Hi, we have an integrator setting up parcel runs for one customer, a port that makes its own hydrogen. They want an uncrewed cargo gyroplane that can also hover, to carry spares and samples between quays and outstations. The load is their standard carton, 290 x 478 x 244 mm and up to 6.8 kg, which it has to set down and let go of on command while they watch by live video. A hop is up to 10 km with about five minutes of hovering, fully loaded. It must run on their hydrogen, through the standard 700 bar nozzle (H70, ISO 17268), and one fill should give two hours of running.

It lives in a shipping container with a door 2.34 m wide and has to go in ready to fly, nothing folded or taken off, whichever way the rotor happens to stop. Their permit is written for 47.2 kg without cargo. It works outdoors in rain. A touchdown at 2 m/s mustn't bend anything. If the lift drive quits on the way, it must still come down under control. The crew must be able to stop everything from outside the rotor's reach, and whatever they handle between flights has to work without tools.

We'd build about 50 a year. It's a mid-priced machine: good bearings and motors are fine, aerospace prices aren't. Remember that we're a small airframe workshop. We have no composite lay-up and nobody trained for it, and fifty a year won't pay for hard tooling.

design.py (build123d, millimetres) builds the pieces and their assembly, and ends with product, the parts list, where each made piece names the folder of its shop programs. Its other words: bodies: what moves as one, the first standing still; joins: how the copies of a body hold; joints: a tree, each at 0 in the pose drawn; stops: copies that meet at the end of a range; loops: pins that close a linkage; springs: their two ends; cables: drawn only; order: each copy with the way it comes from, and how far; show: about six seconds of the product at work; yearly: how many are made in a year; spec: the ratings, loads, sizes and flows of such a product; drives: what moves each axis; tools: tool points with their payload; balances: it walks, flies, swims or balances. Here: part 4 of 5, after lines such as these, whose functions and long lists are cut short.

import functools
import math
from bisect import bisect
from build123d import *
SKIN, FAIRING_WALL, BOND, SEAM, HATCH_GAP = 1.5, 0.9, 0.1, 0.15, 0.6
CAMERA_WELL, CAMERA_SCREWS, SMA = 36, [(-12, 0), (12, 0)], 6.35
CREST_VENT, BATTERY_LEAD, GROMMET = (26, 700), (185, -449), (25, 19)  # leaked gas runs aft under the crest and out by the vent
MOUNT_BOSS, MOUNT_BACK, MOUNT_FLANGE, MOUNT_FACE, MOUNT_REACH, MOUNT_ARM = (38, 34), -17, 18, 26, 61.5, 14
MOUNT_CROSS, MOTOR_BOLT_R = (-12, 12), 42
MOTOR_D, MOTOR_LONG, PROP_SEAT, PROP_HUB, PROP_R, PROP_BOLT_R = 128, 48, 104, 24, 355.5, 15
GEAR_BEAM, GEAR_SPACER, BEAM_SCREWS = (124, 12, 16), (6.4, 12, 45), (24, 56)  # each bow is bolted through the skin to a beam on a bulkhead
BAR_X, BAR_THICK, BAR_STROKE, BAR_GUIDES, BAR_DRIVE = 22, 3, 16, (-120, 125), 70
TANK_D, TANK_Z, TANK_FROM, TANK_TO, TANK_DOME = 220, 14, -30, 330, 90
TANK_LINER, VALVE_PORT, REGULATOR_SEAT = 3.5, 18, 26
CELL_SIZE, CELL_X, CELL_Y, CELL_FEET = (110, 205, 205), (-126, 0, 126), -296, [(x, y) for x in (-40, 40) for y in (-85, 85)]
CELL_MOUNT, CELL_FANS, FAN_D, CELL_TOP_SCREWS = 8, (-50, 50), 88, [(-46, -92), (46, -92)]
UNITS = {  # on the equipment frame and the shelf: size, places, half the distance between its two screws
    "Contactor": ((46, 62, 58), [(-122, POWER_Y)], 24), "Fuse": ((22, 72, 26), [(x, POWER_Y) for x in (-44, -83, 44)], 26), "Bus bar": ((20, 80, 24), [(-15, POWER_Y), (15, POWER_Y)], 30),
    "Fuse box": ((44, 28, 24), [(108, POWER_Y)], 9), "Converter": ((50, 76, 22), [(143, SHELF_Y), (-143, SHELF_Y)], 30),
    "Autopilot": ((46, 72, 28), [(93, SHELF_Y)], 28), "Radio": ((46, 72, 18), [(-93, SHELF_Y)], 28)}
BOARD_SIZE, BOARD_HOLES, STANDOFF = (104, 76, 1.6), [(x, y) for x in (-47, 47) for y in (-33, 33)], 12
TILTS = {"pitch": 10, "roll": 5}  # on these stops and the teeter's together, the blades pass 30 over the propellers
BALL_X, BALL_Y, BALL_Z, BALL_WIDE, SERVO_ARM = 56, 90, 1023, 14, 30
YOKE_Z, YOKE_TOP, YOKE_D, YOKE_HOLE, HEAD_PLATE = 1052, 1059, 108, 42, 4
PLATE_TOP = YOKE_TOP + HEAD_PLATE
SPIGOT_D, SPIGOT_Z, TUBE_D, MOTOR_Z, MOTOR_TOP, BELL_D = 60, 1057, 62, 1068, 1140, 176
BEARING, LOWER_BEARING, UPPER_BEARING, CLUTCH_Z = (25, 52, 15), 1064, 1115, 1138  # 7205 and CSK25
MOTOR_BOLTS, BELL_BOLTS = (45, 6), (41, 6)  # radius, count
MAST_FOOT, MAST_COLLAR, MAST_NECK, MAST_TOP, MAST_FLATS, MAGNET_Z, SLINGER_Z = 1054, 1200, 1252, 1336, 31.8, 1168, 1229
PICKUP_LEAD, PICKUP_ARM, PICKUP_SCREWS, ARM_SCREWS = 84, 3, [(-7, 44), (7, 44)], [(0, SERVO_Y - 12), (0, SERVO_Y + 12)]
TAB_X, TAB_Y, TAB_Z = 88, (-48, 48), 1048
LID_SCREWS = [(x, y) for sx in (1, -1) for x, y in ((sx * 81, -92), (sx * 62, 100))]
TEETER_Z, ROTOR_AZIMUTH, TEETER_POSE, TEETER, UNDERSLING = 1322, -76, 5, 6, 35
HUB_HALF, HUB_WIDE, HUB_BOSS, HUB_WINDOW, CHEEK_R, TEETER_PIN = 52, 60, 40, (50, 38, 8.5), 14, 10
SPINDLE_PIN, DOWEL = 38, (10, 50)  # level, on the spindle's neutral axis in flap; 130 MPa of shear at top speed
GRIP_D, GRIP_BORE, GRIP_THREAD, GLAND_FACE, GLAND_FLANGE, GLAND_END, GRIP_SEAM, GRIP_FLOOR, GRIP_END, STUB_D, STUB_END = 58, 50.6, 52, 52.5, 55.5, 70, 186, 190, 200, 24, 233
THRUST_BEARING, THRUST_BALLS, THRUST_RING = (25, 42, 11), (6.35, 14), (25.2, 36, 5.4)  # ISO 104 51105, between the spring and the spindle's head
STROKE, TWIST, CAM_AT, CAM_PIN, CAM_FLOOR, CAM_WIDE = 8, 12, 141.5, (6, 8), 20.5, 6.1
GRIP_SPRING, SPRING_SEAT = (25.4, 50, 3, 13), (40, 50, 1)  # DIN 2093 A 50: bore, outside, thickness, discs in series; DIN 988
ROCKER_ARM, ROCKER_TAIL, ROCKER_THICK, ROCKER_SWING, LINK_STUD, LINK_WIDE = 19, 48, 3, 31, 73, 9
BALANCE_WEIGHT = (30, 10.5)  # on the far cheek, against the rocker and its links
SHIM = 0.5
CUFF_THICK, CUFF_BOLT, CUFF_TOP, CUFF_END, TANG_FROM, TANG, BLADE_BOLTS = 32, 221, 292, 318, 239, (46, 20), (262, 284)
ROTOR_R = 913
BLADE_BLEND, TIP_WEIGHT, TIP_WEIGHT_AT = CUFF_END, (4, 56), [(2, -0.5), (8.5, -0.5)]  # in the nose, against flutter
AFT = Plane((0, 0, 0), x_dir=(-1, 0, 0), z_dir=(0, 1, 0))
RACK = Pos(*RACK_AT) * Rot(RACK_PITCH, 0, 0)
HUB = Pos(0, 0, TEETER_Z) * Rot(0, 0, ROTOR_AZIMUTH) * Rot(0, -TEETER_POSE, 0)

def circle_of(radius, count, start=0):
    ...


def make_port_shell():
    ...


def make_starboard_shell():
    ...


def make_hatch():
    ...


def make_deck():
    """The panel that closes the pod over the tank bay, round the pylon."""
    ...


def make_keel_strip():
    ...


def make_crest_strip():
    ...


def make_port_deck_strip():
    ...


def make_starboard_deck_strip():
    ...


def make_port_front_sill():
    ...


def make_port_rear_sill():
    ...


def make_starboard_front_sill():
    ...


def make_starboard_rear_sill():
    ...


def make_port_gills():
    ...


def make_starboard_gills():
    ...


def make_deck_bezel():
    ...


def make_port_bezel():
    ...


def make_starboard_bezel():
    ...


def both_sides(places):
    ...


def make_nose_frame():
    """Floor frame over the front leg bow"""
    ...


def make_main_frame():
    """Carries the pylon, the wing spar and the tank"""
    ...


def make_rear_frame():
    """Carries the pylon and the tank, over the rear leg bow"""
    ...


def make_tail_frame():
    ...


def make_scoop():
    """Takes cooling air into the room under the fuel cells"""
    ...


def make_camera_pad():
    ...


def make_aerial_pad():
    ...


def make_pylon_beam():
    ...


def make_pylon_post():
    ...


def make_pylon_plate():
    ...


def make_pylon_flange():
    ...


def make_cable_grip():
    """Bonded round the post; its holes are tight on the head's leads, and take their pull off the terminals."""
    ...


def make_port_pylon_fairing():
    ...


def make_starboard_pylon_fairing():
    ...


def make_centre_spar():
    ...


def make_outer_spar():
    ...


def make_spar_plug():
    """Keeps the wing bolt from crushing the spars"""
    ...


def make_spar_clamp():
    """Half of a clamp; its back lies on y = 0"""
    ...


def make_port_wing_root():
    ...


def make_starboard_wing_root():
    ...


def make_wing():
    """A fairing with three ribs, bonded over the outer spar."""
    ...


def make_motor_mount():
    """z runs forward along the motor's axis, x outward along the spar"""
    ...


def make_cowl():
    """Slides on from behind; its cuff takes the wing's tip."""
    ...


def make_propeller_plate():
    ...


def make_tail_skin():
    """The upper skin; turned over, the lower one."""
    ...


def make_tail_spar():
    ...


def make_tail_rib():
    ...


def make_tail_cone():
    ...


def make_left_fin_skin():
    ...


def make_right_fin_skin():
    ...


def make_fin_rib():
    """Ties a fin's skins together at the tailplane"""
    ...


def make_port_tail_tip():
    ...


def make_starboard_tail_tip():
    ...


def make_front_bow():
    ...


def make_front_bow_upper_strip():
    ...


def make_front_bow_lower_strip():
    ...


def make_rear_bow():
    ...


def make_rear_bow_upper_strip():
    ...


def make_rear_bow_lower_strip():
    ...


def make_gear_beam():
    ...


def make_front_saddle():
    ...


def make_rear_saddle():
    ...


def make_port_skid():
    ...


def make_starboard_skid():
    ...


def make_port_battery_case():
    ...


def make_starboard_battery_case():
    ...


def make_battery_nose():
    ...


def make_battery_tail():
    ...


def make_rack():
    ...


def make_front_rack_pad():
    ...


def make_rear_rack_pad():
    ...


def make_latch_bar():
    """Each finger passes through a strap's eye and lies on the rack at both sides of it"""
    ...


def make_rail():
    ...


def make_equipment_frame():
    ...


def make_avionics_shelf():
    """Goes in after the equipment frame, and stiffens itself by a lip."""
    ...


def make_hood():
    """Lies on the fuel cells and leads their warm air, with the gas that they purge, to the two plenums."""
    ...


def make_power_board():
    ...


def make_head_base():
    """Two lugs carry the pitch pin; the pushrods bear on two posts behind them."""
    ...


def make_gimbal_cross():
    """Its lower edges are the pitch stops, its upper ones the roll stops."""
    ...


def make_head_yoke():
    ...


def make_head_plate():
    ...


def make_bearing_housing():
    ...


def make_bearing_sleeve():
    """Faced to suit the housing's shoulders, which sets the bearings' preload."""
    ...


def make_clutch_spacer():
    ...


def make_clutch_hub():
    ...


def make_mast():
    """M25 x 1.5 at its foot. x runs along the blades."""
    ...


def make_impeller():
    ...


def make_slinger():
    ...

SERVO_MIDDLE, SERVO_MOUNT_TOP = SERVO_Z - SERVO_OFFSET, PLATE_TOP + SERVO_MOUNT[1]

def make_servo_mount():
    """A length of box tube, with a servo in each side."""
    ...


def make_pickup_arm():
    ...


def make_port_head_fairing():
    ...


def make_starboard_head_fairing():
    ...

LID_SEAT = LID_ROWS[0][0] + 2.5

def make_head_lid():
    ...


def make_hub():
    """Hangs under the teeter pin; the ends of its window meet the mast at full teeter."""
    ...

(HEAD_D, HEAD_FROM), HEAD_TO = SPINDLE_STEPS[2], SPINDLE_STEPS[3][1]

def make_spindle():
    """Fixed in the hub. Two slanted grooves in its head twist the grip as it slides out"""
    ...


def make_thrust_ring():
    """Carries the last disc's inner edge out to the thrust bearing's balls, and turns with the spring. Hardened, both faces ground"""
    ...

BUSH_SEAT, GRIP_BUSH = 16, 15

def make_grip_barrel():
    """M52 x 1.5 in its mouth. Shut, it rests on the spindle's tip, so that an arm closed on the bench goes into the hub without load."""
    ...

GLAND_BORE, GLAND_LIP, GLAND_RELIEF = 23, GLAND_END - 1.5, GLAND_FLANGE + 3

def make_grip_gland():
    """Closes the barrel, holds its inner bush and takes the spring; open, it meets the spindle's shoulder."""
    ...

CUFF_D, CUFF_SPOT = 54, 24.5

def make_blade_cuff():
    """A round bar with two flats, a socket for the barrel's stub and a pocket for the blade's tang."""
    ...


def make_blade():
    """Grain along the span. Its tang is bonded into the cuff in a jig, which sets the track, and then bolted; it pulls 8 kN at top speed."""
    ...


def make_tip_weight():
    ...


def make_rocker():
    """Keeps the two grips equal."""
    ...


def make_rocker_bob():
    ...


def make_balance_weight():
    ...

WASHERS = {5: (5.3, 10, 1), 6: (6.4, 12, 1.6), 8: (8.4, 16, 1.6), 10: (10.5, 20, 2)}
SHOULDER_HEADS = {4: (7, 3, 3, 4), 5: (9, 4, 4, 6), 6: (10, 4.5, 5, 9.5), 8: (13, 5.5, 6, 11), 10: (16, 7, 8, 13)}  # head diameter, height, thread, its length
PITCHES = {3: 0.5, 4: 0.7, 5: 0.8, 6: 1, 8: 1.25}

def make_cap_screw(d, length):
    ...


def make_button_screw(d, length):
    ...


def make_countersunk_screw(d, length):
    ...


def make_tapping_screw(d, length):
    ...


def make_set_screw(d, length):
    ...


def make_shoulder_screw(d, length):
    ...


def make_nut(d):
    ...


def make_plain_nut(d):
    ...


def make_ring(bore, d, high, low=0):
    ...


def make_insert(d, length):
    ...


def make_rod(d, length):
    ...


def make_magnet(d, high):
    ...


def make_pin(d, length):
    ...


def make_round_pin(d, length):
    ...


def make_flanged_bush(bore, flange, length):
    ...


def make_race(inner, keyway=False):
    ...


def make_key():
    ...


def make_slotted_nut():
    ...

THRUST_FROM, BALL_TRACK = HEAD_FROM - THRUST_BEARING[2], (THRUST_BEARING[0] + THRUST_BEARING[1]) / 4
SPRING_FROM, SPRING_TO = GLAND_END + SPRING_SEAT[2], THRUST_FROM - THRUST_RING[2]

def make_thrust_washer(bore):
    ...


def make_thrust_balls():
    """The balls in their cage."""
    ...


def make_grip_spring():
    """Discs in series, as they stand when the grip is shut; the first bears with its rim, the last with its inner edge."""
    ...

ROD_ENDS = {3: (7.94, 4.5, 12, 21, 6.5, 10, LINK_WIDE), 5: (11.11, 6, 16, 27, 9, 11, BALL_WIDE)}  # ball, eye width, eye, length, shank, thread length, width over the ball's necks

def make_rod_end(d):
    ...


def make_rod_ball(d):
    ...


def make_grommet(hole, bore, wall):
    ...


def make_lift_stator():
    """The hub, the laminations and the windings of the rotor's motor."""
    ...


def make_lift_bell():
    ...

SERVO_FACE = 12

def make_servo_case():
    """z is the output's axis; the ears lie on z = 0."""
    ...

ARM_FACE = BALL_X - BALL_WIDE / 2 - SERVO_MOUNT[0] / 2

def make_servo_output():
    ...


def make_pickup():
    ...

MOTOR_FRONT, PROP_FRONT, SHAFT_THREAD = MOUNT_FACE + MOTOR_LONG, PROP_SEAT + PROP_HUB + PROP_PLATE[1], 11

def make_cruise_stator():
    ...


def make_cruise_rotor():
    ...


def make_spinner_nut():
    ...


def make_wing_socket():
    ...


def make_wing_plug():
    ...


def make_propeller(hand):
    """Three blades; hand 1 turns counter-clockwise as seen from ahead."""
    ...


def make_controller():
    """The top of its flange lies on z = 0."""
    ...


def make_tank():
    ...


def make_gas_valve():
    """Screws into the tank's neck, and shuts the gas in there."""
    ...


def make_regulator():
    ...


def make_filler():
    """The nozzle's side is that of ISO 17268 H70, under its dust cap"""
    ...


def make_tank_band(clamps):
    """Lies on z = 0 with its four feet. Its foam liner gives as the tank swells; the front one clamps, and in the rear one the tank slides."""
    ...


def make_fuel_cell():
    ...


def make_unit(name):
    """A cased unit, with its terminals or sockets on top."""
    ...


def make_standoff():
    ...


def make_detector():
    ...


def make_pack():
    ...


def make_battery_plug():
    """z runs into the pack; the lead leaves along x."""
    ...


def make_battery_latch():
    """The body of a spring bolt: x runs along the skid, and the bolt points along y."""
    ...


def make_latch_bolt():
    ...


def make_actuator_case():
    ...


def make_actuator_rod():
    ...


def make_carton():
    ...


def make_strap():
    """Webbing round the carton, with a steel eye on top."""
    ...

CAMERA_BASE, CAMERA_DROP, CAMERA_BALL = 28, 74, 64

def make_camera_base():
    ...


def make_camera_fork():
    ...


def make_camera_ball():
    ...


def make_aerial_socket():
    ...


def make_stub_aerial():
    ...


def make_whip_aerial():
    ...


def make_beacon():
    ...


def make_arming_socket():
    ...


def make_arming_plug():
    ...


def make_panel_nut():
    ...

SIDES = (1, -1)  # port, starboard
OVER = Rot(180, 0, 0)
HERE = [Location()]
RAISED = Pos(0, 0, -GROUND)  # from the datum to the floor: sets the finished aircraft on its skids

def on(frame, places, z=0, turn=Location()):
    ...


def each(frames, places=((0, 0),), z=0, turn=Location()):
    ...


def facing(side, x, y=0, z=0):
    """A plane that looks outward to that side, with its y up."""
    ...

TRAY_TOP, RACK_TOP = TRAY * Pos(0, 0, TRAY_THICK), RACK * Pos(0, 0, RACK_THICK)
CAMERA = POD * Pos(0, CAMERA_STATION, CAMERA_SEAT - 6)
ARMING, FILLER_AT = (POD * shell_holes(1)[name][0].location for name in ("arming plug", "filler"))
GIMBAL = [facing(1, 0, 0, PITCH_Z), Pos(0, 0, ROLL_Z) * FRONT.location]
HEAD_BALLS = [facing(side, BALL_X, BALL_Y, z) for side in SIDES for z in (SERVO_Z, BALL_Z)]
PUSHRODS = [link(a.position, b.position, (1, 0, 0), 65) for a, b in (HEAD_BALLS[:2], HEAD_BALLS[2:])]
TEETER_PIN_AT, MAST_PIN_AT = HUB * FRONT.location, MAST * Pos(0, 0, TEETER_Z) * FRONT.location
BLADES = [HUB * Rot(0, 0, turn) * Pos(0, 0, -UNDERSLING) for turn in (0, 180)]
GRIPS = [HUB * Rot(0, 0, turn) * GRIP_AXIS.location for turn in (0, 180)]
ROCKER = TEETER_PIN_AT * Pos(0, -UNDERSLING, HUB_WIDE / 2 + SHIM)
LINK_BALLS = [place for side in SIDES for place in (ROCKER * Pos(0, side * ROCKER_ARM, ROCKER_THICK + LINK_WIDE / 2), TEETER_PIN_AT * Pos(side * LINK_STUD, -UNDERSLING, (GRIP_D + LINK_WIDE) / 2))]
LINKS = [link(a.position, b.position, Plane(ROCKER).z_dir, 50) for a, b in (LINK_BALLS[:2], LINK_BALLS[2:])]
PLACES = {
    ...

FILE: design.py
    "Pushrod ball": HEAD_BALLS, "Pushrod end": [place for ends, _ in PUSHRODS for place in ends], "Pushrod": [rod for _, rod in PUSHRODS],
    "Pushrod nut": each([end for ends, _ in PUSHRODS for end in ends], z=-ROD_ENDS[5][3], turn=OVER), "Link nut": each([end for ends, _ in LINKS for end in ends], z=-ROD_ENDS[3][3], turn=OVER),
    "Upper ball screw": each(HEAD_BALLS[::2], z=BALL_WIDE / 2), "Lower ball screw": each(HEAD_BALLS[1::2], z=BALL_WIDE / 2),
    "Head grommet": [Pos(0, PICKUP_LEAD, PLATE_TOP)], "Pickup arm": [Pos(0, 0, SERVO_MOUNT_TOP)], "Pickup arm screw": each(HERE, ARM_SCREWS, SERVO_MOUNT_TOP + PICKUP_ARM),
    "Rotor pickup": [Pos(0, 0, SERVO_MOUNT_TOP + PICKUP_ARM)], "Pickup screw": each(HERE, PICKUP_SCREWS, SERVO_MOUNT_TOP + PICKUP_ARM + 5),
    "Fairing screw": [facing(side, TAB_X + 4, y, TAB_Z) for side in SIDES for y in TAB_Y], "Lid screw": each(HERE, LID_SCREWS, LID_SEAT),

    "Hub": [HUB], "Teeter pin": [TEETER_PIN_AT * Pos(0, 0, HUB_WIDE / 2)],
    "Teeter washer": each([TEETER_PIN_AT], z=-HUB_WIDE / 2, turn=OVER), "Teeter nut": each([TEETER_PIN_AT], z=-HUB_WIDE / 2 - WASHERS[8][2], turn=OVER),
    "Teeter bush": [MAST_PIN_AT * turn * Pos(0, 0, MAST_FLATS / 2) for turn in (Location(), OVER)], "Teeter shim": [MAST_PIN_AT * turn * Pos(0, 0, MAST_FLATS / 2 + 1) for turn in (Location(), OVER)],
    "Spindle": GRIPS, "Spindle dowel": on(TEETER_PIN_AT, both_sides([(SPINDLE_PIN, -UNDERSLING)]), -DOWEL[1] / 2), "Grip barrel": GRIPS, "Grip gland": GRIPS, "Blade cuff": GRIPS,
    "Grip spring": each(GRIPS, z=SPRING_FROM), "Spring seat": each(GRIPS, z=GLAND_END), "Inner grip bush": each(GRIPS, z=GLAND_LIP - GRIP_BUSH), "Outer grip bush": each(GRIPS, z=GRIP_FLOOR),
    "Thrust ring": each(GRIPS, z=SPRING_TO), "Thrust housing washer": each(GRIPS, z=THRUST_FROM), "Thrust balls": each(GRIPS, z=(THRUST_FROM + HEAD_FROM) / 2),
    "Thrust shaft washer": each(GRIPS, z=HEAD_FROM, turn=OVER),
    "Cam pin": [grip * Pos(0, 0, CAM_AT) * Rot(turn, 0, 0) * Pos(0, 0, GRIP_D / 2 - CAM_PIN[1]) for grip in GRIPS for turn in (90, -90)],
    "Cuff bolt": [grip * facing(1, CUFF_SPOT, 0, CUFF_BOLT) for grip in GRIPS], "Cuff nut": [grip * facing(-1, CUFF_SPOT, 0, CUFF_BOLT) for grip in GRIPS],
    "Blade": BLADES, "Blade bolt": each(BLADES, [(r, 0) for r in BLADE_BOLTS], CUFF_THICK / 2),
    "Tip weight": [blade * facing(1, ROTOR_R - TIP_WEIGHT[1], y, z) for blade in BLADES for y, z in TIP_WEIGHT_AT],
    "Balance weight": on(TEETER_PIN_AT, [(0, -UNDERSLING)], -HUB_WIDE / 2, OVER), "Balance screw": on(TEETER_PIN_AT, [(0, -UNDERSLING)], -HUB_WIDE / 2 - BALANCE_WEIGHT[1], OVER),

    "Rocker": [ROCKER], "Rocker pin": [ROCKER * Pos(0, 0, 4 - SHIM)], "Rocker washer": [ROCKER * Pos(0, 0, -SHIM)],
    "Rocker bob": on(ROCKER, [(0, -ROCKER_TAIL)], ROCKER_THICK), "Bob screw": on(ROCKER, [(0, -ROCKER_TAIL)], ROCKER_THICK + 5),
    "Link ball": LINK_BALLS, "Link end": [place for ends, _ in LINKS for place in ends], "Link rod": [rod for _, rod in LINKS],
    "Rocker screw": each(LINK_BALLS[::2], z=LINK_WIDE / 2), "Grip stud": each(LINK_BALLS[1::2], z=LINK_WIDE / 2)}


def placed(name, piece):
    return [RAISED * place * piece for place in PLACES[name]]


if __name__ == "__main__":
    assembly = Compound(children=[
        *placed("Port shell", make_port_shell()),  # Port shell
        *placed("Starboard shell", make_starboard_shell()),  # Starboard shell
        *placed("Tail skin", make_tail_skin()),  # Tail skin
        *placed("Hatch", make_hatch()),  # Hatch
        *placed("Deck", make_deck()),  # Deck
        *placed("Left fin skin", make_left_fin_skin()),  # Left fin skin
        *placed("Right fin skin", make_right_fin_skin()),  # Right fin skin
        *placed("Port front sill", make_port_front_sill()),  # Port front sill
        *placed("Port rear sill", make_port_rear_sill()),  # Port rear sill
        *placed("Starboard front sill", make_starboard_front_sill()),  # Starboard front sill
        *placed("Starboard rear sill", make_starboard_rear_sill()),  # Starboard rear sill
        *placed("Deck bezel", make_deck_bezel()),  # Deck bezel
        *placed("Port bezel", make_port_bezel()),  # Port bezel
        *placed("Starboard bezel", make_starboard_bezel()),  # Starboard bezel
        *placed("Tail rib", make_tail_rib()),  # Tail rib
        *placed("Fin rib", make_fin_rib()),  # Fin rib
        *placed("Spar plug", make_spar_plug()),  # Spar plug
        *placed("Impeller", make_impeller()),  # Impeller
        *placed("Hood", make_hood()),  # Hood
        *placed("Port gills", make_port_gills()),  # Port gills
        *placed("Starboard gills", make_starboard_gills()),  # Starboard gills
        *placed("Scoop", make_scoop()),  # Scoop
        *placed("Camera pad", make_camera_pad()),  # Camera pad
        *placed("Aerial pad", make_aerial_pad()),  # Aerial pad
        *placed("Port wing root", make_port_wing_root()),  # Port wing root
        *placed("Starboard wing root", make_starboard_wing_root()),  # Starboard wing root
        *placed("Wing", make_wing()),  # Wing
        *placed("Tail cone", make_tail_cone()),  # Tail cone
        *placed("Port tail tip", make_port_tail_tip()),  # Port tail tip
        *placed("Starboard tail tip", make_starboard_tail_tip()),  # Starboard tail tip
        *placed("Battery nose", make_battery_nose()),  # Battery nose
        *placed("Battery tail", make_battery_tail()),  # Battery tail
        *placed("Port head fairing", make_port_head_fairing()),  # Port head fairing
        *placed("Starboard head fairing", make_starboard_head_fairing()),  # Starboard head fairing
        *placed("Head lid", make_head_lid()),  # Head lid
        *placed("Port pylon fairing", make_port_pylon_fairing()),  # Port pylon fairing
        *placed("Starboard pylon fairing", make_starboard_pylon_fairing()),  # Starboard pylon fairing
        *placed("Cowl", make_cowl()),  # Cowl
        *placed("Front saddle", make_front_saddle()),  # Front saddle
        *placed("Rear saddle", make_rear_saddle()),  # Rear saddle
        *placed("Front rack pad", make_front_rack_pad()),  # Front rack pad
        *placed("Rear rack pad", make_rear_rack_pad()),  # Rear rack pad
        *placed("Nose frame", make_nose_frame()),  # Nose frame
        *placed("Main frame", make_main_frame()),  # Main frame
        *placed("Rear frame", make_rear_frame()),  # Rear frame
        *placed("Tail frame", make_tail_frame()),  # Tail frame
        *placed("Blade", make_blade()),  # Blade
        *placed("Port skid", make_port_skid()),  # Port skid
        *placed("Starboard skid", make_starboard_skid()),  # Starboard skid
        *placed("Pylon beam", make_pylon_beam()),  # Pylon beam
        *placed("Pylon post", make_pylon_post()),  # Pylon post
        *placed("Pylon plate", make_pylon_plate()),  # Pylon plate
        *placed("Pylon flange", make_pylon_flange()),  # Pylon flange
        *placed("Spar clamp", make_spar_clamp()),  # Spar clamp
        *placed("Rail", make_rail()),  # Rail
        *placed("Gear beam", make_gear_beam()),  # Gear beam
        *placed("Servo mount", make_servo_mount()),  # Servo mount
        *placed("Bearing housing", make_bearing_housing()),  # Bearing housing
        *placed("Clutch hub", make_clutch_hub()),  # Clutch hub
        *placed("Motor mount", make_motor_mount()),  # Motor mount
        *placed("Propeller plate", make_propeller_plate()),  # Propeller plate
        *placed("Rack", make_rack()),  # Rack
        *placed("Slinger", make_slinger()),  # Slinger
        *placed("Port battery case", make_port_battery_case()),  # Port battery case
        *placed("Starboard battery case", make_starboard_battery_case()),  # Starboard battery case
        *placed("Centre spar", make_centre_spar()),  # Centre spar
        *placed("Outer spar", make_outer_spar()),  # Outer spar
        *placed("Tail spar", make_tail_spar()),  # Tail spar
        *placed("Head base", make_head_base()),  # Head base
        *placed("Gimbal cross", make_gimbal_cross()),  # Gimbal cross
        *placed("Head yoke", make_head_yoke()),  # Head yoke
        *placed("Hub", make_hub()),  # Hub
        *placed("Grip barrel", make_grip_barrel()),  # Grip barrel
        *placed("Grip gland", make_grip_gland()),  # Grip gland
        *placed("Blade cuff", make_blade_cuff()),  # Blade cuff
        *placed("Front bow", make_front_bow()),  # Front bow
        *placed("Rear bow", make_rear_bow()),  # Rear bow
        *placed("Front bow upper strip", make_front_bow_upper_strip()),  # Front bow upper strip
        *placed("Front bow lower strip", make_front_bow_lower_strip()),  # Front bow lower strip
        *placed("Rear bow upper strip", make_rear_bow_upper_strip()),  # Rear bow upper strip
        *placed("Rear bow lower strip", make_rear_bow_lower_strip()),  # Rear bow lower strip
        *placed("Latch bar", make_latch_bar()),  # Latch bar
        *placed("Cable grip", make_cable_grip()),  # Cable grip
        *placed("Equipment frame", make_equipment_frame()),  # Equipment frame
        *placed("Avionics shelf", make_avionics_shelf()),  # Avionics shelf
        *placed("Head plate", make_head_plate()),  # Head plate
        *placed("Pickup arm", make_pickup_arm()),  # Pickup arm
        *placed("Mast", make_mast()),  # Mast
        *placed("Spindle", make_spindle()),  # Spindle
        *placed("Bearing sleeve", make_bearing_sleeve()),  # Bearing sleeve
        *placed("Clutch spacer", make_clutch_spacer()),  # Clutch spacer
        *placed("Rocker", make_rocker()),  # Rocker
        *placed("Tip weight", make_tip_weight()),  # Tip weight
        *placed("Rocker bob", make_rocker_bob()),  # Rocker bob
        *placed("Balance weight", make_balance_weight()),  # Balance weight
        *placed("Power board", make_power_board()),  # Power board
        *placed("Thrust ring", make_thrust_ring()),  # Thrust ring
        *placed("Port propeller", make_propeller(1)),  # Port propeller
        *placed("Starboard propeller", make_propeller(-1)),  # Starboard propeller
        *placed("Rotor motor stator", make_lift_stator()),  # Rotor motor stator
        *placed("Rotor motor bell", make_lift_bell()),  # Rotor motor bell
        *placed("Propeller motor stator", make_cruise_stator()),  # Propeller motor stator
        *placed("Propeller motor rotor", make_cruise_rotor()),  # Propeller motor rotor
        *placed("Spinner nut", make_spinner_nut()),  # Spinner nut
        *placed("Wing socket", make_wing_socket()),  # Wing socket
        *placed("Wing plug", make_wing_plug()),  # Wing plug
        *placed("Motor controller", make_controller()),  # Motor controller
        *placed("Servo case", make_servo_case()),  # Servo case
        *placed("Servo output", make_servo_output()),  # Servo output
        *placed("Rotor pickup", make_pickup()),  # Rotor pickup
        *placed("Hydrogen tank", make_tank()),  # Hydrogen tank
        *placed("Tank regulator", make_regulator()),  # Tank regulator
        *placed("Tank band", make_tank_band(True)),  # Tank band
        *placed("Tank ring", make_tank_band(False)),  # Tank ring
        *placed("Fuel cell", make_fuel_cell()),  # Fuel cell
        *placed("Hydrogen detector", make_detector()),  # Hydrogen detector
        *placed("Contactor", make_unit("Contactor")),  # Contactor
        *placed("Fuse", make_unit("Fuse")),  # Fuse
        *placed("Fuse box", make_unit("Fuse box")),  # Fuse box
        *placed("Bus bar", make_unit("Bus bar")),  # Bus bar
        *placed("Gas valve", make_gas_valve()),  # Gas valve
        *placed("Filler", make_filler()),  # Filler
        *placed("Converter", make_unit("Converter")),  # Converter
        *placed("Autopilot", make_unit("Autopilot")),  # Autopilot
        *placed("Radio", make_unit("Radio")),  # Radio
        *placed("Battery pack", make_pack()),  # Battery pack
        *placed("Battery plug", make_battery_plug()),  # Battery plug
        *placed("Battery latch", make_battery_latch()),  # Battery latch
        *placed("Battery latch bolt", make_latch_bolt()),  # Battery latch bolt
        *placed("Latch actuator case", make_actuator_case()),  # Latch actuator case
        *placed("Latch actuator rod", make_actuator_rod()),  # Latch actuator rod
        *placed("Carton", make_carton()),  # Carton
        *placed("Cargo strap", make_strap()),  # Cargo strap
        *placed("Camera base", make_camera_base()),  # Camera base
        *placed("Camera fork", make_camera_fork()),  # Camera fork
        *placed("Camera ball", make_camera_ball()),  # Camera ball
        *placed("Aerial socket", make_aerial_socket()),  # Aerial socket
        *placed("Stub aerial", make_stub_aerial()),  # Stub aerial
        *placed("Whip aerial", make_whip_aerial()),  # Whip aerial
        *placed("Beacon", make_beacon()),  # Beacon
        *placed("Arming socket", make_arming_socket()),  # Arming socket
        *placed("Arming plug", make_arming_plug()),  # Arming plug
        *placed("Arming plug nut", make_panel_nut()),  # Arming plug nut
        *placed("Filler nut", make_panel_nut()),  # Filler nut
        *placed("Grommet", make_grommet(*GROMMET, SKIN)),  # Grommet
        *placed("Small grommet", make_grommet(10, 7, SKIN)),  # Small grommet
        *placed("Head grommet", make_grommet(14, 10, HEAD_PLATE)),  # Head grommet
        *placed("Standoff", make_standoff()),  # Standoff
        *placed("Gear spacer", make_ring(*GEAR_SPACER)),  # Gear spacer
        *placed("Keel strip", make_keel_strip()),  # Keel strip
        *placed("Crest strip", make_crest_strip()),  # Crest strip
        *placed("Port deck strip", make_port_deck_strip()),  # Port deck strip
        *placed("Starboard deck strip", make_starboard_deck_strip()),  # Starboard deck strip
        *placed("Bearing inner ring", make_race(True)),  # Bearing inner ring
        *placed("Bearing outer ring", make_race(False)),  # Bearing outer ring
        *placed("Freewheel inner ring", make_race(True, True)),  # Freewheel inner ring
        *placed("Freewheel outer ring", make_race(False, True)),  # Freewheel outer ring
        *placed("Mast key", make_key()),  # Mast key
        *placed("Clutch hub key", make_key()),  # Clutch hub key
        *placed("Mast nut", make_slotted_nut()),  # Mast nut
        *placed("Thrust shaft washer", make_thrust_washer(THRUST_BEARING[0])),  # Thrust shaft washer
        *placed("Thrust balls", make_thrust_balls()),  # Thrust balls
        *placed("Thrust housing washer", make_thrust_washer(THRUST_BEARING[0] + 1)),  # Thrust housing washer
        *placed("Grip spring", make_grip_spring()),  # Grip spring
        *placed("Spring seat", make_ring(*SPRING_SEAT)),  # Spring seat
        *placed("Gimbal pin", make_shoulder_screw(8, 70)),  # Gimbal pin
        *placed("Teeter pin", make_shoulder_screw(10, 60)),  # Teeter pin
        *placed("Battery stud", make_shoulder_screw(6, 10)),  # Battery stud
        *placed("Latch guide", make_shoulder_screw(4, 4)),  # Latch guide
        *placed("Guide washer", make_ring(4.05, 8, SHIM)),  # Guide washer
        *placed("Rocker washer", make_ring(5.05, 10, SHIM)),  # Rocker washer
        *placed("Spindle dowel", make_pin(*DOWEL)),  # Spindle dowel
        *placed("Cam pin", make_round_pin(*CAM_PIN)),  # Cam pin
        *placed("Rocker pin", make_shoulder_screw(5, 4)),  # Rocker pin
        *placed("Gimbal bush", make_flanged_bush(8, 15, 10)),  # Gimbal bush
        *placed("Teeter bush", make_flanged_bush(10, 18, 7)),  # Teeter bush
        *placed("Inner grip bush", make_ring(20.06, GLAND_BORE, GRIP_BUSH)),  # Inner grip bush
        *placed("Outer grip bush", make_ring(14.05, BUSH_SEAT, GRIP_BUSH)),  # Outer grip bush
        *placed("Pushrod end", make_rod_end(5)),  # Pushrod end
        *placed("Pushrod ball", make_rod_ball(5)),  # Pushrod ball
        *placed("Link end", make_rod_end(3)),  # Link end
        *placed("Link ball", make_rod_ball(3)),  # Link ball
        *placed("Servo screw", make_cap_screw(3, 6)),  # Servo screw
        *placed("Actuator screw", make_cap_screw(3, 6)),  # Actuator screw
        *placed("Standoff screw", make_cap_screw(3, 6)),  # Standoff screw
        *placed("Board screw", make_cap_screw(3, 6)),  # Board screw
        *placed("Pickup arm screw", make_cap_screw(3, 6)),  # Pickup arm screw
        *placed("Slinger screw", make_set_screw(3, 4)),  # Slinger screw
        *placed("Fairing screw", make_cap_screw(3, 8)),  # Fairing screw
        *placed("Pickup screw", make_cap_screw(3, 8)),  # Pickup screw
        *placed("Bob screw", make_cap_screw(3, 8)),  # Bob screw
        *placed("Camera screw", make_cap_screw(3, 8)),  # Camera screw
        *placed("Latch bar screw", make_cap_screw(3, 10)),  # Latch bar screw
        *placed("Rocker screw", make_cap_screw(3, 12)),  # Rocker screw
        *placed("Grip stud", make_cap_screw(3, 12)),  # Grip stud
        *placed("Balance screw", make_cap_screw(4, 20)),  # Balance screw
        *placed("Propeller screw", make_cap_screw(4, 35)),  # Propeller screw
        *placed("Frame screw", make_cap_screw(5, 10)),  # Frame screw
        *placed("Shelf screw", make_cap_screw(5, 10)),  # Shelf screw
        *placed("Bell screw", make_cap_screw(5, 14)),  # Bell screw
        *placed("Motor screw", make_cap_screw(5, 16)),  # Motor screw
        *placed("Upper ball screw", make_cap_screw(5, 20)),  # Upper ball screw
        *placed("Lower ball screw", make_button_screw(5, 25)),  # Lower ball screw
        *placed("Mount bolt", make_cap_screw(5, 40)),  # Mount bolt
        *placed("Wing bolt", make_cap_screw(5, 45)),  # Wing bolt
        *placed("Head bolt", make_cap_screw(6, 14)),  # Head bolt
        *placed("Bow bolt", make_cap_screw(6, 70)),  # Bow bolt
        *placed("Stator bolt", make_cap_screw(6, 25)),  # Stator bolt
        *placed("Clamp bolt", make_cap_screw(6, 60)),  # Clamp bolt
        *placed("Cuff bolt", make_cap_screw(8, 60)),  # Cuff bolt
        *placed("Hatch screw", make_button_screw(3, 8)),  # Hatch screw
        *placed("Cowl screw", make_button_screw(3, 8)),  # Cowl screw
        *placed("Servo mount screw", make_button_screw(4, 14)),  # Servo mount screw
        *placed("Unit screw", make_button_screw(4, 8)),  # Unit screw
        *placed("Shelf unit screw", make_button_screw(4, 8)),  # Shelf unit screw
        *placed("Hood screw", make_button_screw(4, 8)),  # Hood screw
        *placed("Rack screw", make_button_screw(4, 10)),  # Rack screw
        *placed("Band bolt", make_button_screw(5, 16)),  # Band bolt
        *placed("Beam screw", make_button_screw(5, 16)),  # Beam screw
        *placed("Pylon bolt", make_button_screw(6, 20)),  # Pylon bolt
        *placed("Blade bolt", make_button_screw(6, 35)),  # Blade bolt
        *placed("Skid screw", make_countersunk_screw(5, 30)),  # Skid screw
        *placed("Controller screw", make_tapping_screw(2.9, 9.5)),  # Controller screw
        *placed("Lid screw", make_tapping_screw(2.9, 9.5)),  # Lid screw
        *placed("Cone screw", make_tapping_screw(2.9, 9.5)),  # Cone screw
        *placed("Latch screw", make_tapping_screw(3.5, 32)),  # Latch screw
        *placed("Link nut", make_plain_nut(3)),  # Link nut
        *placed("Pushrod nut", make_plain_nut(5)),  # Pushrod nut
        *placed("Servo mount nut", make_nut(4)),  # Servo mount nut
        *placed("Skid nut", make_nut(5)),  # Skid nut
        *placed("Band nut", make_nut(5)),  # Band nut
        *placed("Pylon nut", make_nut(6)),  # Pylon nut
        *placed("Clamp nut", make_nut(6)),  # Clamp nut
        *placed("Gimbal nut", make_nut(6)),  # Gimbal nut
        *placed("Teeter nut", make_nut(8)),  # Teeter nut
        *placed("Cuff nut", make_nut(8)),  # Cuff nut
        *placed("Clamp washer", make_ring(*WASHERS[6])),  # Clamp washer
        *placed("Pylon washer", make_ring(*WASHERS[6])),  # Pylon washer
        *placed("Band washer", make_ring(*WASHERS[5])),  # Band washer
        *placed("Gimbal washer", make_ring(*WASHERS[6])),  # Gimbal washer
        *placed("Teeter washer", make_ring(*WASHERS[8])),  # Teeter washer
        *placed("Teeter shim", make_ring(*WASHERS[10])),  # Teeter shim
        *placed("Stud washer", make_ring(*WASHERS[6])),  # Stud washer
        *placed("Hatch insert", make_insert(3, 6)),  # Hatch insert
        *placed("Rack insert", make_insert(4, 8)),  # Rack insert
        *placed("Stud insert", make_insert(5, 9.5)),  # Stud insert
        *placed("Wing insert", make_insert(5, 9.5)),  # Wing insert
        *placed("Link rod", make_rod(3, 50)),  # Link rod
        *placed("Pushrod", make_rod(5, 65)),  # Pushrod
        *placed("Mast magnet", make_magnet(6, 3)),  # Mast magnet
    ])


# ---- The product

WHITE, YELLOW, BLACK, ANODISED = "#e4e4e0 paint", "#f0b000 paint", "black paint", "#1e1e20 anodised"
MADE = [  # material, finish, pieces
    ("ASA", WHITE, ["Port shell", "Starboard shell", "Tail skin"]),
    ("ASA", YELLOW, ["Hatch", "Deck", "Left fin skin", "Right fin skin"]),
    ("ASA", "white plastic", ["Keel strip", "Crest strip", "Port deck strip", "Starboard deck strip"]),
    ("PA12", "white plastic", ["Port front sill", "Port rear sill", "Starboard front sill", "Starboard rear sill", "Deck bezel", "Port bezel", "Starboard bezel", "Tail rib", "Fin rib", "Spar plug", "Impeller", "Hood"]),
    ("PA12", WHITE, ["Port gills", "Starboard gills", "Scoop", "Camera pad", "Aerial pad", "Port wing root", "Starboard wing root", "Wing"]),
    ("PA12", WHITE, ["Tail cone", "Port tail tip", "Starboard tail tip", "Battery nose", "Battery tail", "Port head fairing", "Starboard head fairing", "Head lid"]),
    ("PA12", YELLOW, ["Port pylon fairing", "Starboard pylon fairing"]),
    ("PA12", BLACK, ["Cowl", "Front saddle", "Rear saddle", "Front rack pad", "Rear rack pad"]),
    ("phenolic laminate", "brown plastic", ["Nose frame", "Rear frame"]),
    ("ash", BLACK, ["Blade"]),
    ("HDPE", "white plastic", ["Port skid", "Starboard skid"]),
    ("aluminium 6061-T6", "aluminium", ["Pylon beam", "Pylon post", "Pylon plate", "Pylon flange", "Spar clamp", "Rail", "Gear beam", "Servo mount", "Bearing housing", "Clutch hub"]),
    ("aluminium 6061-T6", ANODISED, ["Motor mount", "Propeller plate", "Rack", "Slinger"]),
    ("ABS V0", "white plastic", ["Port battery case", "Starboard battery case"]),
    ("aluminium 7075-T6", "aluminium", ["Centre spar", "Outer spar", "Tail spar", "Head base", "Gimbal cross", "Head yoke", "Hub", "Grip barrel", "Grip gland", "Blade cuff"]),
    ("aluminium 7075-T6", BLACK, ["Front bow", "Rear bow"]),
    ("aluminium 7075-T6", "dark grey paint", ["Latch bar"]),
    ("rubber EPDM", "black rubber", ["Cable grip"]),
    ("aluminium 5052-H32", "aluminium", ["Equipment frame", "Avionics shelf", "Head plate", "Pickup arm"]),
    ("alloy steel 42CrMo4", "blackened steel", ["Mast", "Spindle", "Bearing sleeve", "Clutch spacer"]),
    ("stainless steel 304", "stainless steel", ["Rocker"]),
    ("brass C360", "brass", ["Tip weight", "Rocker bob", "Balance weight"]),
    ("FR4", "green", ["Power board"]),
    ("alloy steel 42CrMo4", "steel", ["Thrust ring"]),
    ("plywood", "birch", ["Main frame", "Tail frame"]),  # birch aircraft plywood, varnished
    ("aluminium 7075-T6", BLACK, ["Front bow upper strip", "Front bow lower strip", "Rear bow upper strip", "Rear bow lower strip"])]
STANDARD = {
    "ISO4762 M3x6": ["Servo screw", "Actuator screw", "Standoff screw", "Board screw", "Pickup arm screw"], "ISO4026 M3x4": ["Slinger screw"],
    "ISO4762 M3x8": ["Fairing screw", "Pickup screw", "Bob screw", "Camera screw"], "ISO4762 M3x10": ["Latch bar screw"], "ISO4762 M3x12": ["Rocker screw", "Grip stud"],
    "ISO4762 M4x20": ["Balance screw"], "ISO4762 M4x35": ["Propeller screw"], "ISO4762 M5x10": ["Frame screw", "Shelf screw"], "ISO4762 M5x14": ["Bell screw"], "ISO4762 M5x16": ["Motor screw"],
    "ISO4762 M5x20": ["Upper ball screw"], "ISO7380 M5x25": ["Lower ball screw"], "ISO4762 M5x40": ["Mount bolt"], "ISO4762 M5x45": ["Wing bolt"], "ISO4762 M6x14": ["Head bolt"],
    "ISO4762 M6x70": ["Bow bolt"], "ISO4762 M6x25": ["Stator bolt"], "ISO4762 M6x60": ["Clamp bolt"], "ISO4762 M8x60": ["Cuff bolt"], "ISO7380 M3x8": ["Hatch screw", "Cowl screw"],
    "ISO7380 M4x14": ["Servo mount screw"], "ISO7380 M4x8": ["Unit screw", "Shelf unit screw", "Hood screw"], "ISO7380 M4x10": ["Rack screw"], "ISO7380 M5x16": ["Band bolt", "Beam screw"], "ISO7380 M6x20": ["Pylon bolt"],
    "ISO7380 M6x35": ["Blade bolt"], "ISO10642 M5x30": ["Skid screw"], "TAPPING 2.9x9.5": ["Controller screw", "Lid screw", "Cone screw"], "TAPPING 3.5x32": ["Latch screw"],
    "ISO4032 M3": ["Link nut"], "ISO4032 M5": ["Pushrod nut"], "ISO10511 M4": ["Servo mount nut"], "ISO7040 M5": ["Skid nut", "Band nut"],
    "ISO7040 M6": ["Pylon nut", "Clamp nut", "Gimbal nut"], "ISO7040 M8": ["Teeter nut", "Cuff nut"], "ISO7089 M5": ["Band washer"], "ISO7089 M6": ["Clamp washer", "Pylon washer", "Gimbal washer"],
    "ISO7089 M8": ["Teeter washer"], "ISO7089 M10": ["Teeter shim"], "NYLON M6": ["Stud washer"], "INSERT M3x6": ["Hatch insert"], "INSERT M4x8": ["Rack insert"],
    "INSERT M5x9.5": ["Stud insert", "Wing insert"], "ROD M3x50": ["Link rod"], "ROD M5x65": ["Pushrod"], "MAGNET 6x3": ["Mast magnet"]}


def copies(*names):
    return [f"{name}-{k + 1}" for name in names for k in range(len(PLACES[name]))]


def share(k, *names):
    """The first or the second half of each piece's copies: port or starboard, the front blade or the rear."""
    return [c for name in names for c in copies(name)[k * len(PLACES[name]) // 2:(k + 1) * len(PLACES[name]) // 2]]


def point(frame, x=0, y=0, z=0):
    return [round(v, 4) for v in (frame * Pos(x, y, z)).position]


def way(frame, x=0, y=0, z=1):
    return [round(v, 6) for v in (frame * Pos(x, y, z)).position - frame.position]


def thread(d, places, low, high, pitch=None, male=False):
    return [{"male": male, "d": d, "pitch": pitch or PITCHES[d], "from": [x, y, low], "to": [x, y, high]} for x, y in places]


def bought(name, grams, finish, material="steel", threads=(), **more):
    return {"bought": name, "grams": grams, "finish": finish, "material": material, **({"threads": threads} if threads else {}), **more}


def shoulder_screw(d, length, grams):
    size, long = SHOULDER_HEADS[d][2:]
    return bought(f"socket shoulder bolt {d} x {length}, M{size}, grade 12.9", grams, "blackened steel", threads=thread(size, MIDDLE, -length, -length - long, male=True))


def unit(name, sold_as, grams, finish="black plastic"):
    return {name: bought(sold_as, grams, finish, "plastic", thread(4, [(0, k * UNITS[name][2]) for k in SIDES], 0, 8))}


MIDDLE = [(0, 0)]
LIFT_MOTOR, CRUISE_MOTOR = "hollow brushless outrunner motor 176 x 72, 100 V, 15 kW, 67 N m", "brushless propeller motor 128 x 48, 100 V, 2.5 kW, 4 N m"
SERVO, ACTUATOR, GIMBAL_CAMERA = "sealed servo 12 V, 6 N m, absolute feedback", "micro linear actuator 12 V, 80 N, 20 stroke", "ball camera with pan and tilt servo motors, 12 V 6 W"
MAST_BEARING, FREEWHEEL = "angular contact ball bearing 7205 B 2RS, 25 x 52 x 15", "sprag clutch bearing CSK25 PP 2RS, 25 x 52 x 15, 85 N m"
GRIP_BEARING = "thrust ball bearing 51105, 25 x 42 x 11, greased"
ARMING_SET, SPRING_BOLT, PARALLEL_KEY = "arming plug switch 12 V 3 A, M16x1, push-pull lock", "spring bolt 5, block body", "parallel key DIN6885-3 B 8 x 5 x 14, steel C45"
ROD_END_5, ROD_END_3 = (f"female rod end M{d}, right-hand, bore {d}, with cone spacers" for d in (5, 3))
BOUGHT = {
    "Rotor motor stator": bought(LIFT_MOTOR, 2300, "copper", threads=thread(6, circle_of(*MOTOR_BOLTS), MOTOR_Z, MOTOR_Z + 12)),
    "Rotor motor bell": bought(LIFT_MOTOR, 1200, ANODISED, "aluminium", thread(5, circle_of(*BELL_BOLTS), MOTOR_TOP, MOTOR_TOP - 11)),
    "Propeller motor stator": bought(CRUISE_MOTOR, 620, ANODISED, "aluminium", thread(5, circle_of(MOTOR_BOLT_R, 4, 45), MOUNT_FACE, MOUNT_FACE + 10)),
    "Propeller motor rotor": bought(CRUISE_MOTOR, 330, ANODISED, "aluminium", thread(4, circle_of(PROP_BOLT_R, 4), PROP_SEAT, PROP_SEAT - 10)
                                    + thread(10, MIDDLE, PROP_FRONT + SHAFT_THREAD, PROP_FRONT - 2, 1.25, True)),
    "Spinner nut": bought("self-locking aluminium spinner nut M10x1.25 with nylon insert, 20 across", 10, "aluminium", "aluminium", thread(10, MIDDLE, 0, SHAFT_THREAD + 2, 1.25)),
    "Wing socket": bought("keyed three-pole socket 120 V 60 A, round 14", 9, "black plastic", "plastic"), "Wing plug": bought("keyed three-pole plug 120 V 60 A, round 14", 9, "black plastic", "plastic"),
    "Port propeller": bought("three-blade carbon propeller 28 x 12, counter-clockwise", 230, "black plastic", "carbon fibre"),
    "Starboard propeller": bought("three-blade carbon propeller 28 x 12, clockwise", 230, "black plastic", "carbon fibre"),
    "Motor controller": bought("brushless motor controller 120 V 220 A, CAN, finned", 260, ANODISED, "aluminium"),
    "Servo case": bought(SERVO, 170, ANODISED, "aluminium"), "Servo output": bought(SERVO, 20, "aluminium", "aluminium", thread(5, [(SERVO_ARM, 0)], ARM_FACE, SERVO_FACE + 0.5)),
    "Rotor pickup": bought("Hall speed sensor 5 V, flange mount", 12, "black plastic", "plastic"),
    "Hydrogen tank": bought("type IV hydrogen cylinder 14 litres, 700 bar, M18x1.5", 6500, "black plastic", "carbon fibre",
                            [{"male": False, "d": 18, "pitch": 1.5, "from": [0, TANK_FROM - TANK_DOME - 12, 0], "to": [0, TANK_FROM - TANK_DOME + 6, 0]}]),
    "Gas valve": bought("on-tank hydrogen solenoid valve 700 bar, 12 V 3 W, normally closed, with thermal relief and filling check valve", 450, "aluminium", "aluminium",
                        thread(18, MIDDLE, 0, -16, 1.5, True) + [{"male": False, "d": 12, "pitch": 1, "from": [0, REGULATOR_SEAT, VALVE_PORT], "to": [0, REGULATOR_SEAT - 12, VALVE_PORT]}]),
    "Tank regulator": bought("hydrogen regulator 700 to 0.9 bar, three outlets", 300, "aluminium", "aluminium", thread(12, MIDDLE, 0, -10, 1, True)),
    "Filler": bought("hydrogen filling receptacle H70 with check valve and dust cap, bulkhead M16x1", 90, "stainless steel", "stainless steel", thread(16, MIDDLE, 0, -26, 1, True)),
    "Tank band": bought("cylinder band clamp 220 with 3.5 foam rubber liner, four feet", 115, "aluminium", "aluminium"),
    "Tank ring": bought("cylinder support ring 220 with 3.5 foam rubber liner, four feet", 97, "aluminium", "aluminium"),
    "Fuel cell": bought("air-cooled fuel cell module 1.2 kW with fans, charging output to 116 V, limited to 12 A or less by CAN, with blocking diode", 2300, "dark grey plastic", "aluminium",
                        thread(4, CELL_FEET, 0, CELL_MOUNT) + thread(4, CELL_TOP_SCREWS, CELL_MOUNT + CELL_SIZE[2], CELL_SIZE[2])),
    "Hydrogen detector": bought("hydrogen detector 5 V", 10, "grey plastic", "plastic"),
    **unit("Contactor", "sealed contactor 350 A 200 V with precharge, coil 12 V 2 W", 190), **unit("Fuse", "bolt-down fuse 60 A 150 V in covered holder", 45), **unit("Bus bar", "covered bus bar 400 A, five studs", 70),
    **unit("Fuse box", "covered fuse box 125 V, fuses 3 x 15 A and 2 x 5 A", 40),
    **unit("Converter", "DC converter 70-120 V to 12 V 20 A, ideal-diode output", 90, "aluminium"),
    **unit("Autopilot", "autopilot 5 V with inertial sensors, satellite receiver and CAN", 80), **unit("Radio", "data and video radio 12 V 8 W with stop output", 60, "aluminium"),
    "Battery pack": bought("lithium-ion pack 28S 100 V 500 Wh, 150 A peak, with 125 A fuse, protection board and thermistor", 2500, "blue plastic", "plastic"),
    "Battery plug": bought("keyed touch-proof two-pole battery plug 120 V 150 A, angled", 30, "black plastic", "plastic"),
    "Battery latch": bought(SPRING_BOLT, 19, ANODISED, "aluminium"), "Battery latch bolt": bought(SPRING_BOLT, 6, "stainless steel", "stainless steel"),
    "Latch actuator case": bought(ACTUATOR, 30, "black plastic", "plastic"), "Latch actuator rod": bought(ACTUATOR, 6, "aluminium", "aluminium"),
    "Carton": bought("carton with cargo", 6800, "#d8bfa0 paint", "cardboard", prop=True), "Cargo strap": bought("webbing strap 18 with sewn eye", 45, "black fabric", "fabric", prop=True),
    "Camera base": bought(GIMBAL_CAMERA, 50, "grey plastic", "aluminium", thread(3, CAMERA_SCREWS, 0, -7)),
    "Camera fork": bought(GIMBAL_CAMERA, 60, "grey plastic", "plastic"), "Camera ball": bought(GIMBAL_CAMERA, 70, "grey plastic", "plastic"),
    # The sockets are crimped to their leads before they are bonded in; the aerials screw onto them from outside.
    "Aerial socket": bought("SMA jack, threaded barrel 1/4-36", 3, "brass", "brass", thread(SMA, MIDDLE, 0, -6, 0.706, True)),
    "Stub aerial": bought("stub aerial 2.4 GHz, SMA", 35, "white plastic", "plastic", thread(SMA, MIDDLE, 0, -7, 0.706)),
    "Whip aerial": bought("whip aerial 900 MHz, SMA", 12, "black plastic", "plastic", thread(SMA, MIDDLE, 0, -7, 0.706)),
    "Beacon": bought("LED anti-collision beacon 12 V 3 W", 25, "dark grey plastic", "plastic"),
    "Arming socket": bought(ARMING_SET, 12, "black plastic", "plastic", thread(16, MIDDLE, 0, -22, 1, True)), "Arming plug": bought(ARMING_SET, 6, "red plastic", "plastic"),
    **dict.fromkeys(["Arming plug nut", "Filler nut"], bought("hex lock nut M16x1, 19 across flats, 2.5 high", 2, "zinc steel", threads=thread(16, MIDDLE, 0, 2.5, 1))),
    "Gear spacer": bought("aluminium spacer 12 x 6.4 x 45", 10, "aluminium", "aluminium"),
    "Grommet": bought("push-in rubber cable grommet 25 x 19", 3, "black rubber", "rubber"), "Small grommet": bought("push-in rubber cable grommet 10 x 7", 0.5, "black rubber", "rubber"),
    "Head grommet": bought("push-in rubber cable grommet 14 x 10, for 4 mm plate", 1, "black rubber", "rubber"),
    "Standoff": bought("brass board spacer M3 x 12, tapped through", 2, "brass", "brass", thread(3, MIDDLE, 0, STANDOFF)),
    "Bearing inner ring": bought(MAST_BEARING, 50, "steel", "bearing steel"), "Bearing outer ring": bought(MAST_BEARING, 80, "steel", "bearing steel"),
    "Freewheel inner ring": bought(FREEWHEEL, 50, "steel", "bearing steel"), "Freewheel outer ring": bought(FREEWHEEL, 90, "steel", "bearing steel"),
    "Mast key": bought(PARALLEL_KEY, 4, "steel"), "Clutch hub key": bought(PARALLEL_KEY, 4, "steel"),
    "Spindle dowel": bought("dowel pin 10 m6 x 50, steel, toughened, ISO 8734", 31, "steel"), "Cam pin": bought("hardened round-nosed pin 6 m6 x 8, steel", 1.5, "steel", "bearing steel"),
    "Thrust shaft washer": bought(GRIP_BEARING, 22, "steel", "bearing steel"), "Thrust balls": bought(GRIP_BEARING, 17, "steel", "bearing steel"),
    "Thrust housing washer": bought(GRIP_BEARING, 21, "steel", "bearing steel"),
    "Grip spring": bought("stack of 13 disc springs DIN 2093 A 50 x 25.4 x 3 in series, greased, free length 53.3, 1090 N/mm", 446, "blackened steel", "spring steel"),
    "Spring seat": bought("shim ring 40 x 50 x 1, steel, DIN 988", 5.5, "steel"),
    "Guide washer": bought("shim ring 4 x 8 x 0.5, steel, DIN 988", 0.15, "steel"), "Rocker washer": bought("shim ring 5 x 10 x 0.5, steel, DIN 988", 0.2, "steel"),
    "Mast nut": bought("slotted lock nut KM5, M25x1.5, self-locking", 25, "steel", threads=thread(25, MIDDLE, 0, 7, 1.5)),
    "Gimbal pin": shoulder_screw(8, 70, 35), "Teeter pin": shoulder_screw(10, 60, 52), "Battery stud": shoulder_screw(6, 10, 7), "Latch guide": shoulder_screw(4, 4, 2), "Rocker pin": shoulder_screw(5, 4, 3),
    "Gimbal bush": bought("flanged plain bush 8 x 10 x 10, flange 15, plastic", 0.5, "dark grey plastic", "plastic"), "Teeter bush": bought("flanged composite bush 10 x 12 x 7, flange 18", 3, "bronze"),
    "Inner grip bush": bought("wrapped composite bush 20 x 23 x 15", 11, "bronze"), "Outer grip bush": bought("wrapped composite bush 14 x 16 x 15", 5, "bronze"),
    "Pushrod end": bought(ROD_END_5, 12, "zinc steel", threads=thread(5, MIDDLE, -27, -16)), "Pushrod ball": bought(ROD_END_5, 4, "chrome"),
    "Link end": bought(ROD_END_3, 5, "black plastic", threads=thread(3, MIDDLE, -21, -11)), "Link ball": bought(ROD_END_3, 2, "chrome")}
PIECES = {**{name: {"folder": name.lower().replace(" ", "_"), "material": material, "finish": finish} for material, finish, names in MADE for name in names},
          **BOUGHT, **{name: {"bought": code} for code, names in STANDARD.items() for name in names}}
PIECES["Grip gland"]["threads"] = thread(GRIP_THREAD, MIDDLE, GLAND_RELIEF, GLAND_END, 1.5, True)
PIECES["Grip barrel"]["threads"] = thread(GRIP_THREAD, MIDDLE, GLAND_FLANGE, GLAND_END, 1.5)

HANDS, BLADE_NAMES = ("port", "starboard"), ("front", "rear")
THRUST_SET = ("Thrust shaft washer", "Thrust balls", "Thrust housing washer", "Thrust ring")

BODIES = {
    "airframe": ["Port shell-1"], "gimbal cross": copies("Gimbal cross", "Gimbal bush"),
    "head": copies("Head yoke", "Head plate", "Head grommet", "Bearing housing", "Rotor motor stator", "Stator bolt", "Bearing outer ring", "Servo mount", "Servo mount screw", "Servo mount nut",
                   "Servo case", "Servo screw", "Pickup arm", "Pickup arm screw", "Rotor pickup", "Pickup screw", "Port head fairing", "Starboard head fairing", "Fairing screw",
                   "Head lid", "Lid screw") + share(1, "Gimbal pin", "Gimbal washer", "Gimbal nut"),
    "motor bell": copies("Rotor motor bell", "Clutch hub", "Bell screw", "Freewheel outer ring", "Clutch hub key"),
    "mast": copies("Mast", "Mast key", "Mast magnet", "Mast nut", "Bearing inner ring", "Bearing sleeve", "Clutch spacer", "Freewheel inner ring", "Impeller", "Slinger", "Slinger screw", "Teeter bush", "Teeter shim"),
    "hub": copies("Hub", "Teeter pin", "Teeter washer", "Teeter nut", "Spindle", "Spindle dowel", *THRUST_SET, "Grip spring", "Rocker pin", "Rocker washer", "Balance weight", "Balance screw"),
    "rocker": copies("Rocker", "Rocker bob", "Bob screw", "Rocker screw") + copies("Link ball")[::2],
    "latch": copies("Latch bar", "Latch actuator rod", "Latch bar screw"), "cargo": copies("Carton", "Cargo strap"), "camera fork": copies("Camera fork"), "camera ball": copies("Camera ball"),
    "arming plug": copies("Arming plug")}
for k, (hand, blade) in enumerate(zip(HANDS, BLADE_NAMES)):
    BODIES[f"{hand} battery bolt"] = share(k, "Battery latch bolt")
    BODIES[f"{hand} servo arm"] = share(k, "Servo output", "Upper ball screw") + share(k, "Pushrod ball")[:1]
    BODIES[f"{hand} pushrod"] = share(k, "Pushrod", "Pushrod end", "Pushrod nut")
    BODIES[f"{hand} propeller"] = share(k, "Propeller motor rotor", "Propeller plate", "Propeller screw", "Spinner nut") + copies(f"{hand.title()} propeller")
    BODIES[f"{blade} grip"] = share(k, "Grip barrel", "Grip gland", "Spring seat", "Inner grip bush", "Outer grip bush", "Cam pin", "Blade cuff", "Cuff bolt", "Cuff nut", "Blade", "Blade bolt",
                                    "Tip weight", "Grip stud") + share(k, "Link ball")[1:]
    BODIES[f"{blade} link"] = share(k, "Link rod", "Link end", "Link nut")


def joint(name, kind, carrier, body, frame, limits=None, **more):
    return {"name": name, "type": kind, "on": carrier, "moves": body, "at": point(RAISED * frame), "axis": way(frame), **({"range": limits} if limits else {}), **more}


JOINTS = [
    joint("head pitch", "hinge", "airframe", "gimbal cross", GIMBAL[0], [-TILTS["pitch"], TILTS["pitch"]]), joint("head roll", "hinge", "gimbal cross", "head", GIMBAL[1], [-TILTS["roll"], TILTS["roll"]]),
    joint("rotor drive", "hinge", "head", "motor bell", Pos(0, 0, MOTOR_TOP)),
    joint("freewheel", "hinge", "motor bell", "mast", Pos(0, 0, CLUTCH_Z)),  # free one way only: the other way its sprags drive the mast
    joint("teeter", "hinge", "mast", "hub", TEETER_PIN_AT, [-TEETER - TEETER_POSE, TEETER - TEETER_POSE], holds_by="load"),  # the air and the blades' pull set it; at rest it is balanced
    joint("rocker", "hinge", "hub", "rocker", ROCKER, [-ROCKER_SWING, 0]),
    joint("cargo latch", "slide", "airframe", "latch", RACK_TOP * Pos(0, 0, BAR_THICK + 4) * AFT.location, [0, BAR_STROKE]),
    # Once the straps' eyes are out of the rack the carton falls freely
    joint("cargo drop", "slide", "airframe", "cargo", RACK * OVER, [0, 11.5], after={"cargo latch": BAR_STROKE}, comes_out=True, holds_by=["Cargo strap-1", "Latch bar-1"]),
    joint("arming", "slide", "airframe", "arming plug", ARMING, [0, 12], comes_out=True, holds_by=copies("Arming plug", "Arming socket")),
    joint("camera pan", "hinge", "airframe", "camera fork", CAMERA, [-170, 170]),
    joint("camera tilt", "hinge", "camera fork", "camera ball", CAMERA * facing(1, 0, 0, -CAMERA_DROP), [-20, 90])]
LOOPS, SPRINGS = [], []
STOPS = [{"joint": "teeter", "at": at - TEETER_POSE, "between": ["Hub-1", "Mast-1"]} for at in (-TEETER, TEETER)]
STOPS += [{"joint": f"head {axis}", "at": at, "between": ["Gimbal cross-1", stop]} for axis, stop in (("pitch", "Head base-1"), ("roll", "Head yoke-1")) for at in (-TILTS[axis], TILTS[axis])]
STOPS += [{"joint": "cargo latch", "at": at, "between": ["Latch bar-1", "Latch guide-1"]} for at in (0, BAR_STROKE)]
DRIVES = [
    {"joint": "rotor drive", "by": copies("Rotor motor stator", "Rotor motor bell"), "rated": 67, "peak": 85, "speed": 12600},
    {"joint": "head pitch", "by": share(0, "Servo case", "Servo output"), "rated": 30, "peak": 60, "speed": 60, "with": "head roll"},
    {"joint": "head roll", "by": share(1, "Servo case", "Servo output"), "rated": 22, "peak": 44, "speed": 60, "with": "head pitch"},
    {"joint": "cargo latch", "by": copies("Latch actuator case", "Latch actuator rod"), "rated": 50, "peak": 80, "speed": 12},
    {"joint": "camera pan", "by": copies("Camera base", "Camera fork"), "rated": 0.1, "peak": 0.2, "speed": 120},
    {"joint": "camera tilt", "by": copies("Camera fork", "Camera ball"), "rated": 0.1, "peak": 0.2, "speed": 120}]
